**Kick-off: boat fishing reel**

Our dealers want a plain, repairable reel for bottom fishing from boats. It is a conventional revolving-spool reel, wound by a crank, without a level wind. We expect to sell 20,000 a year. The works cost must stay under 25 euros, line included.

**What the angler does.** He frees the spool with one thumb control, which stays where he puts it, and lets the bait down. He engages the spool again and winds. He can set the drag while a fish runs, switch the anti-reverse on or off, and switch on an audible bite alarm.

**Targets**
- Line: 10 kg class, 0.5 mm thick. The spool holds at least 200 m, and the line must not slip behind it.
- With a full spool, one crank turn brings in at least 350 mm.
- With a full spool, the drag adjusts from almost nothing to at least 30 N of line pull.
- Winding against 20 N of line takes no more than 45 N at the handle.
- With the anti-reverse on, the crank turns back no more than 45 degrees before it holds.
- Frame and foot take 150 N on the spool's axis, along the rod, without permanent set.
- Mass with line: 500 g at most.
- The frame is at most 75 mm across, foot and control levers aside, so that a hand can close round it.

**Fit.** The reel sits on a standard 20 mm rod seat and is clamped by two screw hoods. They take a foot 60 to 65 mm long, with tips up to 17 mm wide and about 1.5 mm thick.

**Use and care.** Salt spray, sun, fish slime and a fresh-water rinse, often skipped. The owner must be able to take the spool out for cleaning with one screwdriver.

Processes and suppliers are open.

The designer's answer:

**What the line asks for**

I start from the spool. A 75 mm frame leaves room for rings of 68 mm with a 55 mm bore, and a spool flange of 54.5 mm. I call the spool full at 50 mm. With an arbor of 15 mm and 42 mm between the rings, the winding space is about 63 cm³. Line of 0.5 mm takes 0.25 mm² as it lies, so 250 m go on.

One spool turn then brings in 157 mm, and 350 mm per crank turn needs a step-up of at least 2.23. I take 30 teeth on 12, a ratio of 2.5, which gives 393 mm. Against 20 N of line, a crank of 39.5 mm needs 20 × 25 × 2.5 / 39.5 = 32 N, and I expect about 40 N with friction. A ratio of 3 is tempting. It would need 38 N before friction, so a longer crank, and a 36-tooth gear would reach 34.2 mm from the spool's axis, past the plate's 33.1 mm. I stay at 2.5.

**A frame that opens at one end**

A one-piece frame machined from tube would be stiff, but most of the tube becomes swarf, and 25 euros doesn't allow that. I build the frame from two brass rings, four 5 mm pillars and two flat bars that carry the foot. The side plates then close the ends and carry the bearings and the works, so they can be moulded.

The head plate, on the crank side, carries all the gearing and is held by two slotted screws. The spool passes through the ring behind it. That settles the cleaning requirement.

The bars are the frame's critical pieces. 150 N acts 29.3 mm above their centres, and they stand 15.7 mm apart, so one is pulled and the other pushed with 280 N. Half of that at each end, on 17.2 mm to the rivet, gives 2,400 N mm. The section at the rivet's countersink has a modulus of about 12 mm³, so it sees about 200 MPa. Drawn brass bar yields near 300.

**Spool and bearings**

A brass spool would be the traditional choice. Its 16 cm³ would weigh about 140 g, against 22 g in glass-filled nylon, and would take the reel from about 430 g to about 550 g. Nylon it is, moulded over a knurled spindle of hardened 420 stainless. The flanges taper from 4 mm at the root, and twelve ribs back each against the pressure of the line. The rims are moulded full and turned to size, because the 0.25 mm gap to the rings is what keeps the line out.

Ball bearings would cost more and suffer in salt, so the journals, 4.45 and 2.95 mm, run in phosphor bronze. The tail bearing is a screw cap that also sets the end play.

**Drag between crank and gear**

The main gear runs loose on a brass sleeve that the crank turns. Leather and stainless washers clamp it to the sleeve. A three-winged star on the sleeve's M10 x 0.75 thread squeezes them through a spacer and two disc springs, which give about 250 N when flat. With four slipping faces, friction of 0.3 and a mean radius of 7.05 mm, the torque is 4 × 0.3 × 250 × 7.05 = 2,100 N mm, or 34 N of line. Only two faces would give 17 N. The star has 1 mm of travel either way from the setting drawn, about half drag, and the discs are free after 0.3 mm outward.

The ratchet is part of the sleeve, so a sprung dog holds the crank while the gear slips. Eight teeth would use up the whole 45 degrees before the dog has dropped. Ten give 36.

I size the gears for 2,200 N mm, a little above full drag, so the teeth carry 2,200 / 12 = 183 N. On a 5 mm face at module 0.8, with a form factor of 0.3, that is about 150 MPa, under half the yield of hard-drawn phosphor bronze. The pinion is hardened 420 stainless.

**Freeing the spool**

I could slide the pinion out of the gear. It would have to travel more than the 5 mm face, which deepens the housing, and the teeth would clash on the way back. Instead, a slot in the pinion's end drives two flats on the spindle, with 1.5 mm of engagement. A lift of 2.4 mm frees them while the teeth stay in mesh.

The thumb lever turns an eccentric, which pushes a flat cam plate 5.1 mm. Two bent ramps on the plate lift a yoke that sits in the pinion's groove. Two coil springs push the pinion home once slot and flats line up. A snap spring passes over centre and holds the eccentric against a stop at either end, so the lever can't rest halfway.

The anti-reverse and the clicker each get a lever in the rim of a plate, held by a sprung ball. The clicker is a pawl on a 20-tooth wheel on the spindle.

**Making 20,000 a year**

Volume and cost favour tools over machining time. The plates are moulded in glass-filled nylon with 2 mm walls, 1 degree of draft and lever slots open to the parting. Knob and caps are ASA, for the sun. Rings, foot, crank, star and rim levers are blanked or pressed from brass sheet and chromed. Bridge, yoke, cam plate, dog and pawl are blanked too; the last three of these are stainless and hardened, since edges bear on them. Pillars, sleeve, spacer and bearings are turned. Pivot pins, the gear post, and the bridge and crank screws are cold headed, and the clutch lever is a plated zinc casting.

Standard screws, rivets, balls, cross pin, disc springs, spring washers and line are bought.

**Putting it together**

The foot is riveted to its bars, the tail plate is filled, and tail plate, pillars and rings are screwed together. The spool goes in from the head side. The head plate lies open side up and takes its levers, the eccentric and two long screws that guide the yoke. The yoke drops over them with the pinion, and the cam plate follows. The bridge follows with post, dog, gear and drag already on it, and the two screws clamp it. Then come the head plate's own screws, star, crank and line.

**Check against the brief**

- Line capacity: met, about 250 m against 200. Line behind the spool: to be tested. The gap is 0.25 mm, but nearly 0.4 mm on one side with all play taken up, which is close to the line's 0.5 mm. The tail plate's 0.1 mm of play in its ring must shrink, and the swelling of wet nylon be allowed for.
- Retrieve: met, 393 mm with a full spool.
- Drag: to be tested. 34 N needs friction of 0.3, and below about 0.27 the reel misses 30 N. Greasy leather can fall below that; stronger disc springs must then make it up. The low end depends on free running with the discs slack.
- Handle force: to be tested; 32 N by calculation, about 40 N expected.
- Crank back-play: met, 36 degrees, about 38 with the dog's drop.
- 150 N on the spool's axis: to be tested; about 200 MPa in the bars. The foot's own bending must be worked out before release.
- Mass: about 430 g with a full spool of line by estimate, to be weighed.
- Frame: met, 68 mm across. Rod seat: tips met, under 14 mm wide and 1.5 mm thick; the length of 65 mm is the limit itself, so its tolerance must run downward only.
- Thumb control that stays put: drawn, with snap spring and stops; the preload that holds it has yet to be set. Drag set during a run, switchable anti-reverse and alarm: provided, loudness untested.
- Spool out with one screwdriver: met, two screws.
- Salt and sun: to be tested. Nothing is sealed; plating, grease and a drain notch protect it, since rinsing is often skipped. Hardened 420 pits under salt, so spindle, pinion, cam plate, dog, pawl and detent balls need a more resistant steel.
- Works cost: not costed; quotes, line included, must be set against the 25 euros. The target drove the moulded plates, stamped pieces and plain bearings.

Some weak spots stay open. Screwed right down, the discs lie flat and the drag locks. A 10 kg line then breaks at 98 N, which puts over 400 MPa in the gear's teeth, and they are sized for the drag only. The sleeve needs a stop that halts the star before the discs are flat. Leather fades on a long run; how far is to be measured. The clutch is stiff under a loaded line, about 16 N of thumb at full drag by estimate, a question for the buyer. The snap spring's stress depends on its preload, so its life must be calculated once that is set.

design.py (build123d, millimetres) builds the pieces and their assembly, and ends with product, the parts list, where each made piece names the folder of its shop programs. Part 1 of 2:

FILE: design.py
"""Conventional boat fishing reel: star drag, free-spool clutch, switchable anti-reverse and clicker.

Pieces lie with Z along the spool's axis. On each side, levels run outward from the inner face of that side's ring.
"""
from math import acos, atan2, cos, degrees, hypot, pi, radians, sin, tan

from build123d import *


def spot(radius, angle):
    return Vector(radius * cos(radians(angle)), radius * sin(radians(angle)))


DRAFT = 1
WALL = 2
M25_CLEAR, M3_CLOSE, M3_CLEAR = 2.7, 3.2, 3.4
PIN_D, PIN_TIGHT, PIVOT_D, PIVOT_HOLE = 2.5, 2.47, 3.5, 3.65  # shouldered pivot pins: the shank and its hole, the shoulder and its hole

# Frame
WIDTH = 42
RING_R, RING_BORE_R = 34, 27.5
HEAD_RING_T, CUP_T, CUP_BEND = 2, 0.8, 0.8
TAIL_RING_LIP, TRIM_RING_LIP = 3.5, 2.6
BOLT_R = 30.3
PILLAR_D, TAP_DEPTH, DRILL_DEPTH = 5, 7, 9  # tapped M2.5 at both ends
PILLAR_ANGLES = (175, 355, 83, 203)  # the first two carry the head plate
BAR_W, BAR_H, BAR_ANGLES = 8, 4, (255, 285)
POSTS = [spot(BOLT_R, a) for a in PILLAR_ANGLES + BAR_ANGLES]
BAR_X, BAR_Z = POSTS[-1].X, POSTS[-1].Y
SINK_D, RIVET_HOLE, RIVET_SINK, RIVET_PITCH = 5.5, 2.6, 4.6, 7.5  # the rivets lie flush, so that the spool passes

# Foot: its tips lie on a rod seat of 20 mm
FOOT_L, FOOT_T, SEAT_R, FOOT_RISE, FOOT_SKIRT = 65, 1.5, 10, 4, 2.9
FOOT_ROWS = [(35, 0, 0.2, SEAT_R, 28), (28, 0, 0.2, SEAT_R, 31), (12, FOOT_RISE, 6, 2, 85)]  # x; underside: height, half flat, radius, its angle
FOOT_PLAN = [(FOOT_L / 2, 6.4), (28, 6.8), (12, 10)]
RIVETS = [(x, y) for x in (-BAR_X, BAR_X) for y in (-RIVET_PITCH / 2, RIVET_PITCH / 2)]
SEAT_DROP = -BAR_Z + BAR_H / 2 + FOOT_T + FOOT_RISE
AXIS_H = SEAT_DROP + FOOT_SKIRT

# Side plates
PLATE_R = 33.1
HEAD_RIM, HEAD_CROWN, HEAD_SEAT = 10.5, 13, 10
HOUSING_X, HOUSING_R, HOUSING_TOP, BOSS_TOP = -15.6, 17.1, 18, 19
TAIL_RIM, TAIL_PANEL, TAIL_PANEL_R = 9.2, 13.4, 27.6  # outer face
TRIM_BORE_R = TAIL_PANEL_R + 0.2  # the outer ring drops over the panel onto the rim
WORKS_ANGLE = 22  # the line from main gear to eccentric, X of the head plate
REGISTER_R, REGISTER_Z, REGISTER_AT, REGISTER_L, REGISTER_W = RING_BORE_R - 0.05, 1.25, 29.2, 6, 2  # four ribs centre the head plate in its ring
REGISTER_ANGLE = PILLAR_ANGLES[0] - WORKS_ANGLE
DRAIN_W, DRAIN_H, DRAIN_ANGLE = 2, 1.2, 276

# Spool and bearings
FLANGE_R, FLANGE_OUT, FLANGE_IN, ARBOR_R, HUB_OUT, HUB_IN = 27.25, 0.8, -0.2, 7.5, -2.8, -6.8
SPOOL_RIBS, SPOOL_RIB_W, HUB_BORE = 12, 1.6, 11  # ribs and a hub ring back each flange against the line's pressure
LINE_R, LINE_TURNS = 20.8, 47
SPINDLE_D, HEAD_BORE, TAIL_BORE, JOURNAL_PLAY, JOURNAL_ROOT = 7, 4.5, 3, 0.05, 0.4
DRIVE_FROM, DRIVE_TO, DRIVE_AF = -0.9, 0.8, 4.7  # flats that the pinion drives
FINE_PITCH, END_PLAY = 0.75, 0.1
BUSH_D, BUSH_FROM, BUSH_L, BUSH_BORE, BUSH_COVER = 7, 14, 4.8, 4, 20.5
CAP_THREAD, CAP_FROM, CAP_D, CAP_H, CAP_BORE, CAP_GAP = 8, 7, 14, 3, 6, 0.6
INSERT_D, INSERT_L, INSERT_FLANGE = 11, 8.4, 0.8
CAP_SHANK, TAIL_BOSS = INSERT_L + CAP_GAP, CAP_FROM + INSERT_L - INSERT_FLANGE
SLOT_W, SLOT_DEPTH = 1, 0.8
SPINDLE_HEAD = WIDTH / 2 + BUSH_FROM + BUSH_BORE - END_PLAY / 2
SPINDLE_TAIL = -(WIDTH / 2 + CAP_FROM + CAP_BORE - END_PLAY / 2)

# Gears
MODULE, GEAR_TEETH, PINION_TEETH, SHIFT, BACKLASH = 0.8, 30, 12, 0.3, 0.07
RATIO = GEAR_TEETH / PINION_TEETH
GEAR_AT = Vector(-MODULE * (GEAR_TEETH + PINION_TEETH) / 2, 0)
GEAR_R, PINION_R = MODULE * (GEAR_TEETH / 2 + 1 - SHIFT), MODULE * (PINION_TEETH / 2 + 1 + SHIFT)
BRIDGE_T, BRIDGE_R, BRIDGE_W, BRIDGE_COLLAR, PINION_HOLE, POST_BOSS = 1.5, 29, 38.6, 1.3, 8.5, 7
DECK = HEAD_RING_T + BRIDGE_T  # the bridge's working face
PLAY = 0.1
POST_D, POST_BORE, POST_TENON, POST_TOP, POST_FOOT_D, POST_FOOT_H = 5.95, 6, 5, 20.3, 9, 0.8
POST_GROOVE, POST_GROOVE_D, POST_GROOVE_W, POST_END_D = 18, 4.3, 2, 5.6  # above the groove the post only keeps the sleeve on
CROSS_PIN_D, CROSS_PIN_L, CROSS_HOLE = 1.5, 6, 1.6
SLEEVE_D, SLEEVE_AF, SLEEVE_BORE_TOP, SLEEVE_THREAD = 10, 8.5, 20.8, 19.8
RATCHET_R, RATCHET_ROOT, RATCHET_TEETH, RATCHET_TOP, RATCHET_CORNER = 10.7, 9.1, 10, 5.3, 0.55
COLLAR_D, GROOVE_D, PINION_FROM, PINION_TOP, PINION_SLOT = 8, 6.3, -0.7, 11.2, DRIVE_TO + JOURNAL_ROOT + PLAY

# Drag
WASHER_D, WASHER_BORE, FRICTION_T, METAL_T = 18, 10.2, 0.5, 0.8
GEAR_Z, GEAR_T, GEAR_FLOOR, GEAR_BORE, POCKET_D = RATCHET_TOP + FRICTION_T, 5, 3.6, 10.05, 18.4
GEAR_RIM_R, GEAR_RIM_TOP, EAR_W, EAR_R, NOTCH_W = 10.6, 6.6, 2.8, 10.5, 3
STACK = [GEAR_Z + GEAR_FLOOR + k * (FRICTION_T + METAL_T) for k in range(4)]
FLATS_FROM = STACK[0] + PLAY  # below them the gear runs on the full round
SPRING_D, DISC_T, DISC_H, DISC_FREE = 20, 0.5, 1, 1.15  # DIN 2093 C 20; heights at a light drag and free
SPACER_Z, SPACER_D = STACK[3] + 2 * DISC_H, 12.45
CRANK_BUSH_D, CRANK_BUSH_BORE, CRANK_BUSH_L = 14.5, 12.5, BOSS_TOP - HOUSING_TOP + WALL  # the spacer runs in it: the crank's outer bearing
STAR_Z, STAR_T, STAR_R, STAR_HUB, STAR_ARM, STAR_SPREAD, STAR_ANGLE = 22.5, 3, 22, 8, 5.5, 98, 23

# Crank
CRANK_Z, CRANK_T, CRANK_ANGLE = 26.5, 3, 111.5
SQUARE_AF, SQUARE_D, SLEEVE_TOP, SLEEVE_TAP = 6.5, 8.4, CRANK_Z + CRANK_T - 0.3, 6.5  # the crank's seat on the sleeve
CRANK_R, WEIGHT_R, CRANK_END, CRANK_TAIL = 39.5, 26.5, 5, 5.5
CRANK_LEFT = [(27, 8.4), (15, 9.6), (0, 8.9), (-15, 6.2)]
CRANK_RIGHT = [(-13, -7.2), (0, -6.8), (11, -3.6), (24, -1.4)]
RIBS = [((33, 4.2), (18, 5.8), (6, 4.9)), ((33, 0.8), (21, 1.6), (10, -0.4))]
RIB_DEPTH = 0.3  # the ribs are parted by engraved lines
LOCK_R, LOCK_ANGLE = 7.5, 15
SCREW_HEAD_D, SCREW_HEAD_H, SCREW_D, SCREW_L, SCALLOPS, SCALLOP_D = 13, 2, 4, 6.5, 6, 5
CONE_D, CONE_BORE, CONE_T, CONE_H = 9, 4.3, 1, 1.1  # DIN 6796 washer: the screw stays tight at whichever scallop is locked
STEM_D, STEM_FOOT_D, STEM_FOOT_H = 6.6, 7.6, 0.4
TENON, KNOB_AXLE, KNOB_BORE = 5, 5, 5.2
KNOB_Z, KNOB_D, KNOB_L, KNOB_IN, KNOB_OUT, KNOB_ANGLE = 29, 16, 23.5, 8.6, 6.7, 75
CAP_R, SPIGOT_D, SPIGOT_L = 7.7, 12, 2.5
DISC_D, END_DISC_T, DISC_HOLE = 10, 0.8, 1.8
WEIGHT_D, WEIGHT_L, WEIGHT_GROOVES, INLAY_D, INLAY_T = 16, 17.5, (4, 8.5, 12.5), 12.5, 0.5

# Clutch
ECCENTRIC_AT, THROW, CLUTCH_SWING = Vector(16.3, 0), 3.6, 90
CAM_PIN_AT = spot(THROW, 90 + CLUTCH_SWING / 2)
CAM_TRAVEL = -2 * CAM_PIN_AT.X
GUIDES = [Vector(0, 12.5), Vector(0, -12.5)]
GUIDE_SEAT, GUIDE_BOSS, SPRING_FLOOR = 15, 16, 13
GUIDE_D, GUIDE_L, GUIDE_THREAD, GUIDE_HEAD_D, GUIDE_HEAD_H, GUIDE_DOME, GUIDE_SLOT = 3, 14.5, 3.8, 5.6, 2.2, 2, 0.8
CAM_PIN, CAM_PIN_L, STOP_SLOT = 3.5, 2.4, 4
CAM_T, CAM_HALF, CAM_FORK, CAM_STEP, CAM_TONGUE, CAM_TO = 1, 9.6, 4.6, 9.5, 7, 24
PEG_D = 2.4
CAM_PEGS = [Vector(x, way * (half + PLAY + PEG_D / 2)) for x, half in ((8, CAM_HALF), (23, CAM_TONGUE)) for way in (1, -1)]
RAMP_X, RAMP_W, RAMP_L, RAMP_ANGLE, RAMP_BEND = 0, 2.4, 5.5, 27, 1.5
YOKE_Z, YOKE_T, YOKE_W, YOKE_FORK, YOKE_EYE = DECK + CAM_T, 1, 4, 3.5, 3
PINION_LIFT = 2.4
YOKE_SPRING = dict(wire=0.4, outer=4.6, active_coils=5, free_length=10, fitted_length=SPRING_FLOOR - YOKE_Z - YOKE_T)
ECCENTRIC_Z, ECCENTRIC_T, ECCENTRIC_R, SHAFT_D, SHAFT_AF = YOKE_Z + PLAY, 2.4, 7.5, 5.5, 4.2
LEVER_Z, LEVER_SOCKET, LEVER_HUB, LEVER_HUB_D, LEVER_L, LEVER_H, LEVER_ANGLE = 15, 3, 4.5, 7.6, 20.8, 7, 90
SNAP_ANGLE, SNAP_HOLE = 70, 1.3
SNAP_EYE, SNAP_ANCHOR, SNAP_COIL, SNAP_Z = spot(5.5, SNAP_ANGLE + CLUTCH_SWING / 2), spot(15, SNAP_ANGLE), Vector(0, 18.5), 4.3

# Rim levers, and the dog and click pawl that they lift
RIM_ANGLE, RIM_T, RIM_R, RIM_SWING, RIM_SLOT, RIM_GAP, PIVOT_SINK = 125, 2.5, 8, 48, 17.2, 1.2, 5.6
RIM_AT = spot(30, RIM_ANGLE - WORKS_ANGLE)
HORN_AT, HORN_R, NOSE_AT, NOSE_R, NOSE_ANGLE = 7.3, 4, 6.2, 3.3, 158
DIMPLE_D, DIMPLE_DEPTH = 2, 0.6
BALL_D, DETENT_R, DETENT_HOLE, DETENT_BORE, DETENT_DEPTH = 3, 5, 2.4, 3.1, 6  # a sprung ball drops into one of two holes of each lever
DETENT_AT = RIM_AT - spot(DETENT_R, RIM_ANGLE - WORKS_ANGLE)
DETENT_HOLES = [spot(DETENT_R, 180 + way * RIM_SWING) for way in (1, -1)]
BALL_Z = RIM_T + (BALL_D**2 - DETENT_HOLE**2) ** 0.5 / 2
DETENT_SEAT = BALL_Z + 1.1  # where the spring's first coil lies on the ball
DETENT_SPRING = dict(wire=0.5, outer=2.9, active_coils=3.5, free_length=4.6, fitted_length=round(RIM_T + DETENT_DEPTH - DETENT_SEAT, 2))
TAIL_TURN = 180 - 2 * RIM_ANGLE + WORKS_ANGLE  # lays the tail's lever opposite the head's
HEAD_LEVER_Z, TAIL_LEVER_Z = HEAD_RING_T, CUP_T + 3
LONG_PIN_L, SHORT_PIN_L = 9, TAIL_RIM + CUP_T - TAIL_LEVER_Z
PAWL_T, PAWL_HUB, EYE_D = 1.5, 3.5, 1.2
DOG_TAIL, CLICK_TAIL = Vector(-15.1, 23.9), Vector(-14.1, 22.4)  # where the levers' noses bear
DOG_AT, DOG_Z, DOG_ANGLE, DOG_EYE, DOG_ANCHOR, DOG_PIN_TOP = Vector(-16.5, 16.5), DECK + PLAY, 38, spot(5.5, -5), spot(5.5, 190), 8
CLICK_AT, CLICK_Z, CLICK_ANGLE, CLICK_EYE, CLICK_ANCHOR = Vector(-13.5, 14.5), 4.8, 72, spot(6.5, -8), spot(6.5, 200)
CLICK_R, CLICK_ROOT, CLICK_TEETH, CLICK_BORE = 10, 8.5, 20, 3
PAWL_PIN_L = 6


def wire_spring(wire, coil, turns, hand, lower, upper, tips, hole, push=None):
    """A torsion spring's sizes about its coil. Its legs end in holes at lower and upper, and each tip bears on the side that it pushes."""
    ways = [push, -push] if push else [Vector(0, 0, way * hand).cross(at) for way, at in ((1, lower), (-1, upper))]
    ends = [at + way.normalized() * (hole - wire) / 2 for at, way in zip((lower, upper), ways)]
    start, stop = [degrees(atan2(at.Y, at.X) + way * hand * acos(coil / at.length)) for at, way in zip(ends, (1, -1))]
    wrap, pitch = hand * (stop - start) % 360 + 360 * turns, wire + 0.05
    rise = Vector(0, 0, pitch * wrap / 360)
    return dict(wire=wire, coil=coil, hand=hand, start=start, wrap=wrap, pitch=pitch,
                legs=[(at + (0, 0, tip) + z, at + z, spot(coil, a) + z) for at, tip, a, z in zip(ends, tips, (start, stop), (Vector(), rise))])


SNAP_SPRING = wire_spring(1.1, 4, 3, 1, SNAP_ANCHOR - SNAP_COIL, SNAP_EYE - SNAP_COIL, (4, -3.4), SNAP_HOLE, push=SNAP_ANCHOR - SNAP_EYE)
PAWL_SPRING = wire_spring(0.6, 2.3, 3, -1, DOG_EYE, DOG_ANCHOR, (-1.7, -5.4), EYE_D)
CLICK_SPRING = wire_spring(0.8, 3.3, 3, -1, CLICK_EYE, CLICK_ANCHOR, (-1.8, 2.4), EYE_D)
HEAD_POSTS = [spot(BOLT_R, a - WORKS_ANGLE) for a in PILLAR_ANGLES[:2]]
TAIL_POSTS = [spot(BOLT_R, 180 - a - TAIL_TURN) for a in PILLAR_ANGLES + BAR_ANGLES]

# Turned pieces, as (radius, z); riveted ends as they are set
HEAD_JOURNAL, TAIL_JOURNAL, CLICK_SEAT = (HEAD_BORE - JOURNAL_PLAY) / 2, (TAIL_BORE - JOURNAL_PLAY) / 2, (CLICK_BORE + 0.04) / 2
SPINDLE = [(0, SPINDLE_HEAD), (1.9, SPINDLE_HEAD), (HEAD_JOURNAL, SPINDLE_HEAD - 0.6), (HEAD_JOURNAL, WIDTH / 2 + DRIVE_TO, JOURNAL_ROOT),
           (SPINDLE_D / 2, WIDTH / 2 + DRIVE_TO), (SPINDLE_D / 2, -WIDTH / 2 - CLICK_Z), (CLICK_SEAT, -WIDTH / 2 - CLICK_Z),
           (CLICK_SEAT, -WIDTH / 2 - CLICK_Z - PAWL_T), (TAIL_JOURNAL, -WIDTH / 2 - CLICK_Z - PAWL_T - 0.3), (TAIL_JOURNAL, SPINDLE_TAIL + 0.6),
           (1.2, SPINDLE_TAIL), (0, SPINDLE_TAIL)]
POST = [(0, POST_TOP), (POST_END_D / 2 - 0.4, POST_TOP), (POST_END_D / 2, POST_TOP - 0.4),
        *[(d / 2, POST_GROOVE + side * POST_GROOVE_W / 2) for d, side in ((POST_END_D, 1), (POST_GROOVE_D, 1), (POST_GROOVE_D, -1), (POST_D, -1))],
        (POST_D / 2, DECK + POST_FOOT_H), (POST_FOOT_D / 2, DECK + POST_FOOT_H), (POST_FOOT_D / 2, DECK), (POST_TENON / 2, DECK), (POST_TENON / 2, HEAD_RING_T)]
DOG_PIN = [(0, DOG_PIN_TOP + 0.8), (2.8, DOG_PIN_TOP + 0.8), (3, DOG_PIN_TOP + 0.6), (3, DOG_PIN_TOP), (PIVOT_D / 2, DOG_PIN_TOP), (PIVOT_D / 2, DECK),
           (PIN_D / 2, DECK), (PIN_D / 2, HEAD_RING_T)]
STEM_END = KNOB_Z + KNOB_OUT + PLAY
STEM = [(DISC_HOLE / 2, STEM_END + END_DISC_T), (DISC_HOLE / 2, STEM_END), (KNOB_AXLE / 2, STEM_END), (KNOB_AXLE / 2, KNOB_Z - KNOB_IN - PLAY),
        (STEM_D / 2, KNOB_Z - KNOB_IN - PLAY), (STEM_D / 2, STEM_FOOT_H + 0.4), (STEM_FOOT_D / 2, STEM_FOOT_H), (STEM_FOOT_D / 2, 0),
        (TENON / 2, 0), (TENON / 2, -CRANK_T)]
WEIGHT = [(0, WEIGHT_L - INLAY_T), (INLAY_D / 2 + 0.05, WEIGHT_L - INLAY_T), (INLAY_D / 2 + 0.05, WEIGHT_L), (6.8, WEIGHT_L), (WEIGHT_D / 2, WEIGHT_L - 1.5),
          (WEIGHT_D / 2, WEIGHT_L - 5), (CRANK_TAIL, 0), (TENON / 2, 0), (TENON / 2, -CRANK_T)]
BUSHING = [(BUSH_D / 2 + 0.02, 0), (BUSH_D / 2 + 0.02, BUSH_L - 0.6), (BUSH_D / 2 - 0.2, BUSH_L), (0, BUSH_L)]
CRANK_BUSH = [(CRANK_BUSH_D / 2 - 0.2, 0), (CRANK_BUSH_D / 2 + 0.02, 0.5), (CRANK_BUSH_D / 2 + 0.02, CRANK_BUSH_L)]
INSERT = [(INSERT_D / 2 - 0.3, 0), (INSERT_D / 2 + 0.02, 0.6), (INSERT_D / 2 + 0.02, INSERT_L - INSERT_FLANGE), (CAP_D / 2, INSERT_L - INSERT_FLANGE),
          (CAP_D / 2, INSERT_L)]
BEARING_CAP = [(CAP_THREAD / 2 - 0.4, 0), (CAP_THREAD / 2, 0.4), (CAP_THREAD / 2, CAP_SHANK), (CAP_D / 2, CAP_SHANK), (CAP_D / 2, CAP_SHANK + CAP_H - 0.4),
               (CAP_D / 2 - 0.4, CAP_SHANK + CAP_H), (0, CAP_SHANK + CAP_H)]
SLEEVE = [(SQUARE_D / 2 - 0.3, SLEEVE_TOP), (SQUARE_D / 2, SLEEVE_TOP - 0.3), (SQUARE_D / 2, CRANK_Z), (SLEEVE_D / 2, CRANK_Z), (SLEEVE_D / 2, RATCHET_TOP)]
RELIEF = 1.2
RIVET_SPREAD, RIVET_H, SMALL_RIVET_H = 1.35, 0.8, 0.3
GROOVE_W, GROOVE_DEPTH = 0.6, 0.3


def turned(*points):
    """A solid of revolution about Z; a third number rounds that corner."""
    with BuildPart() as body:
        with BuildSketch(Plane.XZ) as section:
            Polygon(*[p[:2] for p in points], align=None)
            for r, z, *corner in points:
                if corner:
                    fillet(section.vertices().sort_by_distance((r, z, 0))[0], corner[0])
        revolve(axis=Axis.Z)
    return body.part


def rod(d, z0, z1, at=(0, 0), draft=0):
    """A round from z0, where it is d across, to z1; with draft it narrows on the way."""
    x, y, *_ = at
    return Pos(x, y) * turned((0, z0), (d / 2, z0), (d / 2 - abs(z1 - z0) * tan(radians(draft)), z1), (0, z1))


def dome(r, base, rim, crown, corner):
    with BuildPart() as body:
        with BuildSketch(Plane.XZ) as section:
            with BuildLine():
                top = Bezier((0, crown), (r / 2, crown), (r - (rim - base) * tan(radians(DRAFT)), rim))
                Polyline(top @ 1, (r, base), (0, base), top @ 0)
            make_face()
            fillet(section.vertices().sort_by_distance(top @ 1)[0], corner)
        revolve(axis=Axis.Z)
    return body.part


def rim_slot(base, top):
    with BuildPart() as slot:
        with BuildSketch(Plane.XY.offset(base)), Locations(RIM_AT):
            Rectangle(10, RIM_SLOT, rotation=RIM_ANGLE - WORKS_ANGLE)
        extrude(amount=top - base, taper=DRAFT / 2)
    return slot.part


def lever_bosses(level):
    """Seats of a rim lever's pin and of its detent."""
    return [rod(d, level + RIM_T + PLAY, 20, at, -DRAFT) for d, at in ((5.4, RIM_AT), (6.2, DETENT_AT))]


def lever_holes(level):
    return [rod(PIN_TIGHT, 0, 20, RIM_AT), rod(DETENT_BORE, 0, level + RIM_T + DETENT_DEPTH, DETENT_AT)]


def register_ribs(play=0, count=4):
    with BuildSketch() as ribs, PolarLocations(REGISTER_AT, count, REGISTER_ANGLE):
        RectangleRounded(REGISTER_L + 2 * play, REGISTER_W + 2 * play, 0.6 + play)
    return ribs.sketch


def yoke_well():
    """The half wall round one end of the yoke."""
    with BuildPart() as well:
        add(turned((3.35, DECK), (4.8, DECK), (4.95, 12), (3.2, 12)))
        split(bisect_by=Plane((-1, 0, DECK), z_dir=(1, 0, tan(radians(DRAFT)))))
    return well.part

def head_room():
    """The hollow of the head plate, round its bosses and ribs."""
    with BuildPart() as room:
        add(dome(PLATE_R - WALL, HEAD_RING_T, HEAD_RIM - WALL + 0.2, HEAD_CROWN - WALL, 0.8))
        with Locations((HOUSING_X, 0)):
            add(turned((0, 8), (HOUSING_R - WALL, 8), (HOUSING_R - WALL - 0.4, HOUSING_TOP - WALL, 1), (0, HOUSING_TOP - WALL)))
        add(Rot(0, 0, 90) * rod(2 * PINION_R + 1, 5, BUSH_FROM, draft=DRAFT))
        add(rod(BUSH_D + 2 * WALL, BUSH_FROM, 20, draft=-DRAFT), mode=Mode.SUBTRACT)
        add(rim_slot(HEAD_RING_T, HEAD_LEVER_Z + RIM_T + RIM_GAP))
        with BuildSketch(Plane.XY.offset(HEAD_RING_T)), PolarLocations(PLATE_R - 1, 1, DRAIN_ANGLE - WORKS_ANGLE):
            Rectangle(4, DRAIN_W)
        extrude(amount=DRAIN_H, taper=DRAFT)
        add(lever_bosses(HEAD_LEVER_Z), mode=Mode.SUBTRACT)
        add(rod(7.6, ECCENTRIC_Z + ECCENTRIC_T + PLAY, 20, ECCENTRIC_AT, -DRAFT), mode=Mode.SUBTRACT)
        add(rod(4, SNAP_Z + 1.1, 20, ECCENTRIC_AT + SNAP_ANCHOR, -DRAFT), mode=Mode.SUBTRACT)
        add([rod(POST_BOSS, HEAD_RING_T, 20, at, -DRAFT) for at in HEAD_POSTS], mode=Mode.SUBTRACT)
        with BuildSketch(Plane.XY.offset(HEAD_RING_T)):
            add(register_ribs())
        extrude(amount=HOUSING_TOP, taper=-DRAFT / 2, mode=Mode.SUBTRACT)
        # Pegs that the bridge is screwed against: four of them guide the cam plate
        add([rod(PEG_D, DECK, 12, at, -DRAFT) for at in (*CAM_PEGS, (-20, -17.3))], mode=Mode.SUBTRACT)
        with PolarLocations(GUIDES[0].Y, 2, 90):
            add(yoke_well(), mode=Mode.SUBTRACT)
        add([rod(5.4, 8, SPRING_FLOOR, at, DRAFT) for at in GUIDES])
    return room.part


def make_head_plate():
    with BuildPart() as plate:
        add(dome(PLATE_R, HEAD_RING_T, HEAD_RIM, HEAD_CROWN, 1.2))
        with Locations((HOUSING_X, 0)):
            add(turned((0, 8), (HOUSING_R, 8), (HOUSING_R - 0.4, HOUSING_TOP, 2), (0, HOUSING_TOP)))
        for at, root, top_r, top in ((GEAR_AT, 10.1, 9.6, BOSS_TOP), ((0, 0), 6.8, 6.3, BOSS_TOP), (ECCENTRIC_AT, 5.1, 4.8, LEVER_Z - PLAY),
                                     ((0, 0), 5.4, 4.6, BUSH_COVER), *[(at, 5.1, 4.4, GUIDE_BOSS) for at in GUIDES]):
            with Locations(at):
                add(turned((0, 11), (root + 2.5, 11.2), (root, HEAD_CROWN, 1.5), (top_r, top, 0.6), (0, top)))
        add(head_room(), mode=Mode.SUBTRACT)
        with BuildSketch(Plane.XY.offset(REGISTER_Z)):
            add(register_ribs())
            Circle(REGISTER_R, mode=Mode.INTERSECT)
        extrude(amount=HEAD_RING_T - REGISTER_Z)
        holes = [rod(BUSH_D, 10, BUSH_FROM + BUSH_L), rod(CRANK_BUSH_D, 10, 20, GEAR_AT), rod(SHAFT_D + 0.2, 0, 20, ECCENTRIC_AT),
                 rod(SNAP_HOLE, 0, SNAP_Z + 4.5, ECCENTRIC_AT + SNAP_ANCHOR), *lever_holes(HEAD_LEVER_Z)]
        for at in GUIDES:
            holes += [rod(M3_CLEAR, 10, 20, at), rod(6.2, GUIDE_SEAT, 20, at, -DRAFT)]
        for at in HEAD_POSTS:
            holes += [rod(M25_CLEAR, 0, 20, at), rod(4.7, HEAD_SEAT, 20, at, -DRAFT)]
        add(holes, mode=Mode.SUBTRACT)
    return plate.part


def tail_room():
    """The hollow of the tail plate."""
    r, panel, rim = PLATE_R - WALL, TAIL_PANEL_R - WALL, TAIL_RIM - WALL
    with BuildPart() as room:
        add(turned((0, CUP_T), (r, CUP_T), (r - 0.15, rim, 0.8), (panel, rim), (panel - 0.5, TAIL_PANEL - WALL, 0.8), (0, TAIL_PANEL - WALL)))
        add(rod(INSERT_D + 2 * WALL, CAP_FROM, 20, draft=-DRAFT), mode=Mode.SUBTRACT)
        add(rim_slot(CUP_T, TAIL_LEVER_Z + RIM_T + RIM_GAP))
        add(lever_bosses(TAIL_LEVER_Z), mode=Mode.SUBTRACT)
        add([rod(5.4, CLICK_Z + PAWL_T + PLAY, 20, CLICK_AT, -DRAFT), rod(3.6, 10.1, 20, CLICK_AT + CLICK_ANCHOR, -DRAFT)], mode=Mode.SUBTRACT)
        add([rod(5.2, CUP_T, 20, at, -DRAFT) for at in TAIL_POSTS], mode=Mode.SUBTRACT)
    return room.part


def make_tail_plate():
    with BuildPart() as plate:
        add(turned((0, CUP_T), (PLATE_R - 0.7, CUP_T), (PLATE_R, CUP_T + 0.7), (PLATE_R - 0.15, TAIL_RIM, 0.8), (TAIL_PANEL_R, TAIL_RIM),
                   (TAIL_PANEL_R - 0.6, TAIL_PANEL, 1.2), (INSERT_D / 2 + WALL + 0.3, TAIL_PANEL, 0.5), (INSERT_D / 2 + WALL, TAIL_BOSS), (0, TAIL_BOSS)))
        add(tail_room(), mode=Mode.SUBTRACT)
        add([rod(INSERT_D, 0, 20), *lever_holes(TAIL_LEVER_Z), rod(PIN_TIGHT, 0, CLICK_Z + PAWL_PIN_L + 0.6, CLICK_AT),
             rod(EYE_D, 0, TAIL_PANEL - 1.2, CLICK_AT + CLICK_ANCHOR), *[rod(M25_CLEAR, 0, 20, at) for at in TAIL_POSTS]], mode=Mode.SUBTRACT)
    return plate.part


LEVER_SPOT = RIM_AT.rotate(Axis.Z, WORKS_ANGLE)
TAIL_RING_HOLES = [(Vector(-p.X, p.Y), M25_CLEAR) for p in POSTS]
TRIM_RING_HOLES = [(p, M25_CLEAR) for p in POSTS] + [(LEVER_SPOT, PIN_TIGHT)]


def make_head_ring():
    with BuildPart() as ring:
        with BuildSketch():
            Circle(RING_R)
            Circle(RING_BORE_R, mode=Mode.SUBTRACT)
            with Locations(*POSTS):
                Circle(M25_CLEAR / 2, mode=Mode.SUBTRACT)
        extrude(amount=HEAD_RING_T)
        with Locations(*[p + (0, 0, HEAD_RING_T) for p in POSTS[2:]]):
            CounterSinkHole(M25_CLEAR / 2, SINK_D / 2, counter_sink_angle=90)
    return ring.part


def cupped_ring(bore, lip, holes):
    with BuildPart() as ring:
        add(turned((bore, 0), (RING_R, 0, CUP_BEND + CUP_T), (RING_R, lip), (RING_R - CUP_T, lip), (RING_R - CUP_T, CUP_T, CUP_BEND), (bore, CUP_T)))
        for at, d in holes:
            with Locations(at):
                Hole(d / 2)
    return ring.part


def make_tail_ring():
    return cupped_ring(RING_BORE_R, TAIL_RING_LIP, TAIL_RING_HOLES)


def make_trim_ring():
    return cupped_ring(TRIM_BORE_R, TRIM_RING_LIP, TRIM_RING_HOLES)


def tapped_ends():
    return [Rot(flip, 0, 0) * turned((0, WIDTH / 2), (1.25, WIDTH / 2), (1.25, WIDTH / 2 - TAP_DEPTH), (1.025, WIDTH / 2 - TAP_DEPTH),
                                     (1.025, WIDTH / 2 - DRILL_DEPTH + 0.6), (0, WIDTH / 2 - DRILL_DEPTH)) for flip in (0, 180)]


def make_pillar():
    with BuildPart() as pillar:
        Cylinder(PILLAR_D / 2, WIDTH)
        add(tapped_ends(), mode=Mode.SUBTRACT)
    return pillar.part


def make_foot_bar():
    with BuildPart() as bar:
        Box(BAR_W, BAR_H, WIDTH)
        add(tapped_ends(), mode=Mode.SUBTRACT)
        with Locations(Plane.ZX.offset(BAR_H / 2)), GridLocations(RIVET_PITCH, 0, 2, 1):
            CounterSinkHole(RIVET_HOLE / 2, RIVET_SINK / 2, counter_sink_angle=90)
    return bar.part


def saddle_side(z, flat, radius, angle, out):
    """Half of the foot's section, out from its underside: ends of the flat, the shoulder and the skirt, with the shoulder's middle."""
    centre = Vector(flat, z - radius)
    points = [centre + spot(radius + out, 90 - a) for a in (0, angle / 2, angle)]
    return points + [points[-1] + spot(6, -angle)]


def saddle(inner, outer):
    """The foot's form along X between two distances from its underside."""
    with BuildPart() as body:
        for x, *row in [(-x, *row) for x, *row in FOOT_ROWS] + FOOT_ROWS[::-1]:
            with BuildSketch(Plane.YZ.offset(x)):
                with BuildLine():
                    sides = [saddle_side(*row, out) for out in (inner, outer)]
                    for a, b, c, d in sides:
                        ThreePointArc(a, b, c)
                        Line(c, d)
                    Line(sides[0][3], sides[1][3])
                    mirror(about=Plane.YZ)
                    for a, *_ in sides:
                        Line(a, (-a.X, a.Y))
                make_face()
        loft(ruled=True)
    return body.part


def make_foot():
    with BuildPart() as foot:
        add(saddle(0, FOOT_T))
        with BuildSketch(Plane.XY.offset(-FOOT_SKIRT)) as outline:
            side = FOOT_PLAN + [(-x, y) for x, y in FOOT_PLAN[::-1]]
            Polygon(*side, *[(x, -y) for x, y in side[::-1]], align=None)
            fillet(outline.vertices().filter_by(lambda v: abs(v.X) == FOOT_L / 2), 1.5)
        extrude(amount=10, mode=Mode.INTERSECT)
        with Locations(*RIVETS):
            Hole(RIVET_HOLE / 2)
    return foot.part


def make_spool():
    with BuildPart() as spool:
        half = [(SPINDLE_D / 2, HUB_OUT), (HUB_BORE / 2 - 0.1, HUB_OUT), (HUB_BORE / 2, FLANGE_OUT), (ARBOR_R, FLANGE_OUT), (ARBOR_R + 0.1, HUB_OUT),
                (FLANGE_R - 1, FLANGE_OUT), (FLANGE_R, FLANGE_OUT), (FLANGE_R, FLANGE_IN, 0.3), (ARBOR_R, HUB_IN, 1)]
        add(turned(*[(r, WIDTH / 2 + z, *c) for r, z, *c in half], *[(r, -WIDTH / 2 - z, *c) for r, z, *c in half[::-1]]))
        with BuildPart(mode=Mode.PRIVATE) as rib:
            with BuildSketch(Plane.XZ):
                Polygon((ARBOR_R - 1, WIDTH / 2), (ARBOR_R - 1, WIDTH / 2 + HUB_OUT - 1), (FLANGE_R - 3, WIDTH / 2 - 0.2), (FLANGE_R - 3, WIDTH / 2), align=None)
            extrude(amount=SPOOL_RIB_W / 2, both=True)
            mirror(about=Plane.XY)
        with PolarLocations(0, SPOOL_RIBS, 180 / SPOOL_RIBS):
            add(rib.part)
    return spool.part


def make_line():
    end = WIDTH / 2 + HUB_IN + (FLANGE_IN - HUB_IN) * (LINE_R - ARBOR_R) / (FLANGE_R - ARBOR_R)
    lay, root = 2 * end / LINE_TURNS, WIDTH / 2 + HUB_IN
    with BuildPart() as line:
        with BuildSketch(Plane.XZ) as section:
            with BuildLine():
                Polyline((LINE_R, end), (ARBOR_R, root), (ARBOR_R, -root), (LINE_R, -end))
                for k in range(LINE_TURNS):
                    SagittaArc((LINE_R, end - k * lay), (LINE_R, end - (k + 1) * lay), lay / (-12 if k % 2 else 12))
            make_face()
            fillet(section.vertices().group_by(Axis.X)[0], 1)
        revolve(axis=Axis.Z)
    return line.part


def flats(across, z0, z1):
    """What two flats across Y take off a shaft."""
    return [Solid.make_box(12, 4, z1 - z0, Plane((-6, y, z0))) for y in (across / 2, -across / 2 - 4)]


def make_spindle():
    """Knurled under the spool; the knurl is left plain."""
    with BuildPart() as spindle:
        add(turned(*SPINDLE))
        add(flats(DRIVE_AF, WIDTH / 2 + DRIVE_FROM, SPINDLE_HEAD), mode=Mode.SUBTRACT)
    return spindle.part


def make_bushing():
    """Knurled outside; the knurl is left plain."""
    return turned(*BUSHING, (0, BUSH_BORE), (HEAD_BORE / 2, BUSH_BORE), (HEAD_BORE / 2, 0))


def make_crank_bush():
    """Knurled outside; the knurl is left plain."""
    return turned(*CRANK_BUSH, (CRANK_BUSH_BORE / 2, CRANK_BUSH_L), (CRANK_BUSH_BORE / 2, 0))


def make_cap_insert():
    """Tapped M8 x 0.75 and knurled outside; the knurl is left plain."""
    return turned(*INSERT, (CAP_THREAD / 2, INSERT_L), (CAP_THREAD / 2, 0))


def make_bearing_cap():
    """M8 x 0.75; it sets the spool's end play. The head's knurl is left plain."""
    with BuildPart() as cap:
        add(turned(*BEARING_CAP, (0, CAP_BORE), (TAIL_BORE / 2, CAP_BORE), (TAIL_BORE / 2, 0)))
        with Locations((0, 0, CAP_SHANK - RELIEF)):
            add(washer(CAP_THREAD + 1, CAP_THREAD - 1, RELIEF), mode=Mode.SUBTRACT)
    return cap.part


def bridge_outline():
    """Two notches locate it on the head plate's bosses. The ends of the curved slot stop the eccentric's pin."""
    end_play = degrees((STOP_SLOT - CAM_PIN) / 2 / THROW)
    with BuildSketch() as outline:
        Circle(BRIDGE_R)
        Rectangle(2 * BRIDGE_R + 2, BRIDGE_W, mode=Mode.INTERSECT)
        fillet(outline.vertices().filter_by(lambda v: abs(v.Y) > 1), 3)
        with Locations(DOG_AT):
            Circle(PAWL_HUB + 1)
        for d, places in ((POST_BOSS + 2 * PLAY, HEAD_POSTS), (PINION_HOLE, [(0, 0)]), (POST_TENON, [GEAR_AT]), (PIN_D, [DOG_AT]), (EYE_D, [DOG_AT + DOG_ANCHOR])):
            with Locations(*places):
                Circle(d / 2, mode=Mode.SUBTRACT)
        add(register_ribs(2 * PLAY, 2), mode=Mode.SUBTRACT)
        with BuildLine(mode=Mode.PRIVATE) as swing:
            CenterArc(ECCENTRIC_AT, THROW, 90 - CLUTCH_SWING / 2 + end_play, CLUTCH_SWING - 2 * end_play)
        SlotArc(swing.wire(), STOP_SLOT, mode=Mode.SUBTRACT)
    return outline.sketch


def make_bridge():
    with BuildPart() as bridge:
        extrude(bridge_outline(), BRIDGE_T)
        add([rod(GUIDE_D + BRIDGE_T, 0, -BRIDGE_COLLAR, at) for at in GUIDES])
        with Locations(*GUIDES):
            Hole(GUIDE_D / 2)
    return bridge.part


def make_bridge_screw():
    """M3 at the tip; its plain shank guides the yoke."""
    with BuildPart() as screw:
        add(turned((0, GUIDE_HEAD_H), (GUIDE_HEAD_D / 2, GUIDE_HEAD_H, GUIDE_DOME), (GUIDE_HEAD_D / 2, 0), (GUIDE_D / 2, 0), (GUIDE_D / 2, -GUIDE_L), (0, -GUIDE_L)))
        with Locations((0, 0, GUIDE_HEAD_H)):
            Box(GUIDE_HEAD_D, GUIDE_SLOT, 2 * SLOT_DEPTH, mode=Mode.SUBTRACT)
    return screw.part


def rivet_head(r, z, h):
    """Profile points of the head that is spun over on a tenon's end."""
    return [(r * RIVET_SPREAD, z), (r * RIVET_SPREAD, z + h / 2), (r, z + h), (0, z + h)]


def make_gear_post():
    return turned(*POST, *rivet_head(*POST[-1], -RIVET_H))


def make_dog_pin():
    return turned(*DOG_PIN, *rivet_head(*DOG_PIN[-1], -RIVET_H))


RATCHET_PHASE = DOG_ANGLE - (CRANK_ANGLE - WORKS_ANGLE)
RATCHET = [spot(r, RATCHET_PHASE + 360 / RATCHET_TEETH * k + a) for k in range(RATCHET_TEETH) for r, a in ((RATCHET_R, -6), (RATCHET_R, 0), (RATCHET_ROOT, -1.2))]

def make_gear_sleeve():
    with BuildPart() as sleeve:
        with BuildSketch(Plane.XY.offset(DECK + PLAY)) as teeth:
            Polygon(*RATCHET, align=None)
            fillet(teeth.vertices().filter_by(lambda v: hypot(v.X, v.Y) < RATCHET_ROOT + 0.1), RATCHET_CORNER)
        extrude(amount=RATCHET_TOP - DECK - PLAY)
        add(turned((0, SLEEVE_TOP), *SLEEVE, (0, RATCHET_TOP)))
        add(flats(SLEEVE_AF, FLATS_FROM, SLEEVE_TOP), mode=Mode.SUBTRACT)
        add([Rot(0, 0, a) * f for a in (0, 90) for f in flats(SQUARE_AF, CRANK_Z, SLEEVE_TOP)], mode=Mode.SUBTRACT)
        add([rod(POST_BORE, DECK, SLEEVE_BORE_TOP), rod(POST_FOOT_D + 2 * PLAY, DECK, DECK + POST_FOOT_H),
             rod(SCREW_D, SLEEVE_TOP - SLEEVE_TAP, SLEEVE_TOP), rod(3.3, SLEEVE_BORE_TOP, SLEEVE_TOP)], mode=Mode.SUBTRACT)
        with Locations((POST_BORE / 2, 0, POST_GROOVE)):
            Cylinder(CROSS_HOLE / 2, 12, rotation=(90, 0, 0), mode=Mode.SUBTRACT)
    return sleeve.part


def toothed(teeth, shift, z0, z1):
    """An involute spur gear of 20 degrees, with a tooth on +X."""
    pitch, alpha = MODULE * teeth / 2, radians(20)
    base, root, tip = pitch * cos(alpha), pitch + MODULE * (shift - 1.25), pitch + MODULE * (shift + 1)
    half = (MODULE * (pi / 2 + 2 * shift * tan(alpha)) - BACKLASH) / (2 * pitch) + tan(alpha) - alpha
    start = max(base, root)
    flank = [(r, degrees(half - tan(acos(base / r)) + acos(base / r))) for r in (start, (start + tip) / 2, tip)]
    with BuildPart() as gear:
        with BuildSketch(Plane.XY.offset(z0)):
            Circle(root)
            with BuildSketch(mode=Mode.PRIVATE) as tooth:
                with BuildLine():
                    sides = [ThreePointArc(*[spot(r, way * a) for r, a in flank]) for way in (1, -1)]
                    Line(sides[0] @ 1, sides[1] @ 1)
                    Polyline(sides[0] @ 0, spot(root - 0.3, flank[0][1]), spot(root - 0.3, -flank[0][1]), sides[1] @ 0)
                make_face()
            with PolarLocations(0, teeth):
                add(tooth.sketch)
        extrude(amount=z1 - z0)
    return gear.part


def make_main_gear():
    with BuildPart() as gear:
        add(toothed(GEAR_TEETH, -SHIFT, 0, GEAR_T))
        with BuildSketch(Plane.XY.offset(GEAR_T)):
            Circle(GEAR_RIM_R)
            Rectangle(2 * GEAR_R, NOTCH_W, mode=Mode.SUBTRACT)
        extrude(amount=GEAR_RIM_TOP - GEAR_T)
        add(rod(POCKET_D, GEAR_FLOOR, GEAR_RIM_TOP), mode=Mode.SUBTRACT)
        Hole(GEAR_BORE / 2)
    return gear.part


GROOVE_FROM, GROOVE_TO = YOKE_Z - PLAY, YOKE_Z + YOKE_T + PLAY


def make_pinion():
    with BuildPart() as pinion:
        add(toothed(PINION_TEETH, SHIFT, GROOVE_TO, PINION_TOP))
        add([rod(COLLAR_D, PINION_FROM, GROOVE_FROM), rod(GROOVE_D, GROOVE_FROM, GROOVE_TO)])
        Hole(HEAD_BORE / 2)
        with BuildSketch(Plane.XY.offset(PINION_SLOT)):
            Rectangle(10, DRIVE_AF + PLAY)
        extrude(amount=-3, mode=Mode.SUBTRACT)
    return pinion.part


def washer(outside, bore, t):
    with BuildPart() as ring:
        with BuildSketch():
            Circle(outside / 2)
            Circle(bore / 2, mode=Mode.SUBTRACT)
        extrude(amount=t)
    return ring.part


def double_d(d, across):
    with BuildSketch() as hole:
        Circle(d / 2)
        Rectangle(d + 1, across, mode=Mode.INTERSECT)
    return hole.sketch


def make_friction_washer():
    return washer(WASHER_D, WASHER_BORE, FRICTION_T)


def make_keyed_washer():
    with BuildPart() as keyed:
        with BuildSketch():
            Circle(WASHER_D / 2)
            add(double_d(SLEEVE_D + PLAY, SLEEVE_AF + PLAY), mode=Mode.SUBTRACT)
        extrude(amount=METAL_T)
    return keyed.part


def make_eared_washer():
    with BuildPart() as eared:
        with BuildSketch():
            Circle(WASHER_D / 2)
            SlotOverall(2 * EAR_R, EAR_W)
            Circle(WASHER_BORE / 2, mode=Mode.SUBTRACT)
        extrude(amount=METAL_T)
    return eared.part


def coned_washer(outside, bore, t, height):
    return turned((outside / 2, 0), (outside / 2, t), (bore / 2, height), (bore / 2, height - t))


def make_spacer():
    return washer(SPACER_D, GEAR_BORE, STAR_Z - SPACER_Z)


def make_star():
    with BuildPart() as star:
        with BuildSketch() as outline:
            Circle(STAR_HUB)
            with PolarLocations(STAR_R / 2, 3, -STAR_SPREAD, 2 * STAR_SPREAD, endpoint=True):
                SlotOverall(STAR_R, STAR_ARM)
            fillet(outline.vertices().filter_by(lambda v: abs(hypot(v.X, v.Y) - STAR_HUB) < 0.01), 4)
            Circle(SLEEVE_D / 2, mode=Mode.SUBTRACT)
        extrude(amount=STAR_T)
    return star.part


def crank_blank():
    with BuildPart() as arm:
        with BuildSketch():
            with BuildLine():
                end = CenterArc((CRANK_R, 0), CRANK_END, -115, 190)
                tail = CenterArc((-WEIGHT_R, 0), CRANK_TAIL, 90, 165)
                Spline(end @ 1, *CRANK_LEFT, tail @ 0, tangents=(end % 1, tail % 0))
                Spline(tail @ 1, *CRANK_RIGHT, end @ 0, tangents=(tail % 1, end % 0))
            make_face()
            RectangleRounded(SQUARE_AF + PLAY, SQUARE_AF + PLAY, 0.8, mode=Mode.SUBTRACT)
            with Locations((CRANK_R, 0), (-WEIGHT_R, 0)):
                Circle(TENON / 2, mode=Mode.SUBTRACT)
        extrude(amount=CRANK_T)
    return arm.part


def make_crank():
    with BuildPart() as crank:
        add(crank_blank())
        with Locations(spot(LOCK_R, LOCK_ANGLE)):
            Hole(1.25)
        for rib in RIBS:
            with BuildLine(Plane.XY.offset(CRANK_T)) as path:
                ThreePointArc(*rib)
            with BuildSketch(Plane(path.line @ 0, x_dir=(0, 0, 1), z_dir=path.line % 0)):
                RegularPolygon(RIB_DEPTH, 4)
            sweep(mode=Mode.SUBTRACT)
    return crank.part


def crank_screw_blank(shank):
    return [(0, -SCREW_L), (shank / 2 - 0.3, -SCREW_L), (shank / 2, 0.3 - SCREW_L), (shank / 2, 0), (SCREW_HEAD_D / 2, 0),
            (SCREW_HEAD_D / 2, SCREW_HEAD_H - 0.5), (SCREW_HEAD_D / 2 - 0.5, SCREW_HEAD_H), (0, SCREW_HEAD_H)]


def make_crank_screw():
    with BuildPart() as screw:
        add(turned(*crank_screw_blank(SCREW_D)))
        with PolarLocations(LOCK_R, SCALLOPS):
            Hole(SCALLOP_D / 2)
        with Locations((0, 0, SCREW_HEAD_H)):
            Box(20, SLOT_W, 2 * SLOT_DEPTH, mode=Mode.SUBTRACT)
    return screw.part


def make_knob_stem():
    return turned(*rivet_head(*STEM[0], SMALL_RIVET_H)[::-1], *STEM, *rivet_head(*STEM[-1], -RIVET_H))


def knob_hollow():
    """The room under one cap."""
    with BuildPart() as hollow:
        add(Rot(0, 90, 0) * rod(SPIGOT_D + 0.05, KNOB_L / 2, KNOB_L / 2 - SPIGOT_L))
        add(Rot(0, 90, 0) * rod(SPIGOT_D + 0.05, KNOB_L / 2 - SPIGOT_L, WALL / 2, draft=DRAFT))
        Cylinder(KNOB_BORE / 2 + 1.6, KNOB_D, mode=Mode.SUBTRACT)
    return hollow.part


def make_knob():
    with BuildPart() as knob:
        Cylinder(KNOB_D / 2, KNOB_L, rotation=(0, 90, 0))
        chamfer(knob.edges().filter_by(GeomType.CIRCLE), 0.25)
        add(turned((0, -KNOB_IN), (4, -KNOB_IN), (6.2, -4), (6.3, 0), (DISC_D / 2 + 0.2, KNOB_OUT), (0, KNOB_OUT)))
        add(rod(DISC_D + 0.3, KNOB_OUT, KNOB_D, draft=-10), mode=Mode.SUBTRACT)
        with PolarLocations(0, 2):
            add(knob_hollow(), mode=Mode.SUBTRACT)
        Hole(KNOB_BORE / 2)
    return knob.part


def make_knob_cap():
    inner = SPIGOT_D / 2 - 1.3
    with BuildPart() as cap:
        with BuildSketch(Plane.XZ):
            with BuildLine():
                RadiusArc((0, CAP_R), (CAP_R, 0), CAP_R)
                Polyline((CAP_R, 0), (SPIGOT_D / 2, 0), (SPIGOT_D / 2, -SPIGOT_L), (inner + 0.1, -SPIGOT_L), (inner, 1))
                CenterArc((0, 1), inner, 0, 90)
                Line((0, inner + 1), (0, CAP_R))
            make_face()
        revolve(axis=Axis.Z)
    return cap.part


def make_end_disc():
    return washer(DISC_D, DISC_HOLE, END_DISC_T)


def weight_grooves():
    """(z, diameter) of each groove's floor."""
    return [(z, round(2 * (CRANK_TAIL + (WEIGHT_D / 2 - CRANK_TAIL) * z / (WEIGHT_L - 5) - GROOVE_DEPTH), 1)) for z in WEIGHT_GROOVES]


def make_counterweight():
    with BuildPart() as weight:
        add(turned(*WEIGHT, *rivet_head(*WEIGHT[-1], -RIVET_H)))
        add([Pos(0, 0, z) * washer(WEIGHT_D + 1, d, GROOVE_W) for z, d in weight_grooves()], mode=Mode.SUBTRACT)
    return weight.part


def make_inlay():
    return rod(INLAY_D, 0, INLAY_T)


def lever_socket():
    return extrude(double_d(SHAFT_D + PLAY, SHAFT_AF + PLAY), LEVER_SOCKET, mode=Mode.PRIVATE)


def make_clutch_lever():
    with BuildPart() as lever:
        with BuildSketch():
            with BuildLine():
                Polyline((LEVER_L + 1, 0.9), (0, 2.4), (0, -2.4), (LEVER_L + 1, -0.9), close=True)
            make_face()
        extrude(amount=LEVER_H, taper=2)
        with BuildSketch(Plane.XZ) as side:
            Polygon((2.4, 0), (LEVER_L, 0), (LEVER_L - 0.3, LEVER_H), (5, LEVER_H), (2.4, LEVER_HUB - 0.5), align=None)
            fillet(side.vertices().sort_by_distance((LEVER_L, LEVER_H, 0))[0], 4.5)
            fillet(side.vertices().sort_by_distance((5, LEVER_H, 0))[0], 2)
        extrude(amount=3, both=True, mode=Mode.INTERSECT)
        add(turned((0, 0), (LEVER_HUB_D / 2, 0), (LEVER_HUB_D / 2 - 0.15, LEVER_HUB, 0.6), (0, LEVER_HUB)))
        add(lever_socket(), mode=Mode.SUBTRACT)
        Hole(M25_CLEAR / 2)
    return lever.part


SHAFT_TOP, SHAFT_TAP = LEVER_Z + LEVER_SOCKET - ECCENTRIC_Z, 5.5
ECCENTRIC_PIN, ECCENTRIC_EYE = [at.rotate(Axis.Z, WORKS_ANGLE - LEVER_ANGLE) for at in (CAM_PIN_AT, SNAP_EYE)]


def make_eccentric():
    """X lies along the clutch lever."""
    with BuildPart() as eccentric:
        add([rod(2 * ECCENTRIC_R, 0, ECCENTRIC_T), rod(CAM_PIN, 0, -CAM_PIN_L, ECCENTRIC_PIN), rod(SHAFT_D, ECCENTRIC_T, SHAFT_TOP)])
        add(flats(SHAFT_AF, SHAFT_TOP - LEVER_SOCKET, SHAFT_TOP), mode=Mode.SUBTRACT)
        add([rod(SNAP_HOLE, 0, ECCENTRIC_T, ECCENTRIC_EYE), rod(2.5, SHAFT_TOP, SHAFT_TOP - SHAFT_TAP), rod(2.05, SHAFT_TOP, SHAFT_TOP - SHAFT_TAP - 1.5)], mode=Mode.SUBTRACT)
    return eccentric.part


def cam_blank(ramp):
    """The cam plate's outline, with its two ramp fingers lying flat and so long."""
    inner = CAM_HALF - RAMP_W
    with BuildSketch() as outline:
        Polygon((CAM_FORK, 0), (CAM_TO, 0), (CAM_TO, CAM_TONGUE), (CAM_STEP, CAM_TONGUE), (CAM_STEP, CAM_HALF), (RAMP_X - ramp, CAM_HALF), (RAMP_X - ramp, inner),
                (RAMP_X + 1.5, inner), (CAM_FORK, 3), align=None)
        mirror(about=Plane.XZ)
        fillet(outline.vertices().filter_by(lambda v: v.X > RAMP_X + 1 and abs(v.Y) > 1), 0.8)
        with Locations(ECCENTRIC_AT + (CAM_PIN_AT.X, (CAM_PIN_AT.Y + THROW) / 2)):
            SlotCenterToCenter(THROW - CAM_PIN_AT.Y + 0.6, CAM_PIN + PLAY, rotation=90, mode=Mode.SUBTRACT)
    return outline.sketch


def make_cam_plate():
    centre = Vector(RAMP_X, CAM_T + RAMP_BEND)
    with BuildPart() as cam:
        extrude(cam_blank(0), CAM_T, dir=(0, 0, 1))
        for y in (CAM_HALF, RAMP_W - CAM_HALF):
            with BuildSketch(Plane.XZ.offset(-y)):
                with BuildLine():
                    bends = [CenterArc(centre, r, -90, -RAMP_ANGLE) for r in (RAMP_BEND, RAMP_BEND + CAM_T)]
                    Polyline(bends[0] @ 1, *[b @ 1 + spot(RAMP_L, 180 - RAMP_ANGLE) for b in bends], bends[1] @ 1)
                    Line(bends[0] @ 0, bends[1] @ 0)
                make_face()
            extrude(amount=RAMP_W, dir=(0, -1, 0))
    return cam.part


def make_yoke():
    """The ramps bear on the edges at X = 0, in line with springs and pinion, so that it lifts level."""
    with BuildPart() as yoke:
        with BuildSketch() as outline:
            Circle(PINION_R)
            Rectangle(YOKE_W, 2 * GUIDES[0].Y - YOKE_EYE, align=(Align.MIN, Align.CENTER))
            with Locations(*GUIDES):
                Circle(YOKE_EYE)
                Circle(M3_CLOSE / 2, mode=Mode.SUBTRACT)
            with GridLocations(0, 2 * CAM_HALF - RAMP_W, 1, 2):
                Rectangle(YOKE_W, RAMP_W + 0.6, align=(Align.MAX, Align.CENTER), mode=Mode.SUBTRACT)
            with Locations((-YOKE_FORK, 0)):
                Rectangle(10, 12, align=(Align.MAX, Align.CENTER), mode=Mode.SUBTRACT)
            with Locations((-3, 0)):
                SlotCenterToCenter(6, GROOVE_D + 2 * PLAY, mode=Mode.SUBTRACT)
        extrude(amount=YOKE_T)
    return yoke.part


def coil_spring(wire, outer, fitted_length, **_):
    return washer(outer, outer - 2 * wire, fitted_length)


def make_yoke_spring():
    return coil_spring(**YOKE_SPRING)


def make_detent_spring():
    return coil_spring(**DETENT_SPRING)


def torsion_spring(wire, coil, hand, start, wrap, pitch, legs):
    """Its coil rises from z = 0 round the origin."""
    with BuildPart() as spring:
        for tip, corner, root in legs:
            with BuildLine() as path:
                FilletPolyline(tip, corner, root + (root - corner).normalized() * 0.1, radius=wire)
            with BuildSketch(Plane(tip, z_dir=(0, 0, 1))):
                Circle(wire / 2)
            sweep()
        helix = Rot(0, 0, start) * Edge.make_helix(pitch, pitch * wrap / 360, coil, lefthand=hand < 0)
        with BuildSketch(Plane(helix @ 0, z_dir=helix % 0)):
            Circle(wire / 2 + 0.01)
        sweep(path=helix, is_frenet=True)
    return spring.part


def make_snap_spring():
    """Its coil floats; the eccentric's eye passes over centre against it."""
    return torsion_spring(**SNAP_SPRING)


def make_pawl_spring():
    """It sits on the dog's pin and is hooked in the dog and the bridge."""
    return torsion_spring(**PAWL_SPRING)


def make_click_spring():
    """It sits on the tail plate's boss for the click pawl and is hooked in the pawl and the plate."""
    return torsion_spring(**CLICK_SPRING)


def rim_lever_blank():
    with BuildPart() as lever:
        with BuildSketch() as outline:
            Circle(RIM_R)
            with Locations((HORN_AT, 0)):
                Circle(HORN_R)
            with Locations(spot(NOSE_AT, NOSE_ANGLE)):
                Circle(NOSE_R)
            fillet(outline.vertices().filter_by(lambda v: abs(hypot(v.X, v.Y) - RIM_R) < 0.01 and abs(v.Y) < 7), 1.3)
            with Locations((HORN_AT, 0)), PolarLocations(HORN_R + 0.15, 7, -51, 102, endpoint=True):
                Circle(0.45, mode=Mode.SUBTRACT)
            Circle(PIVOT_HOLE / 2, mode=Mode.SUBTRACT)
        extrude(amount=RIM_T)
    return lever.part


def make_rim_lever():
    with BuildPart() as lever:
        add(rim_lever_blank())
        with Locations(*DETENT_HOLES):
            Hole(DETENT_HOLE / 2)
        with Locations((HORN_AT, 0, RIM_T)):
            add(turned((0, 0), (DIMPLE_D / 2, 0), (0, -DIMPLE_DEPTH)), mode=Mode.SUBTRACT)
        with Locations(Rot(180, 0, 0)):
            CounterSinkHole(PIVOT_HOLE / 2, PIVOT_SINK / 2, counter_sink_angle=90)
    return lever.part
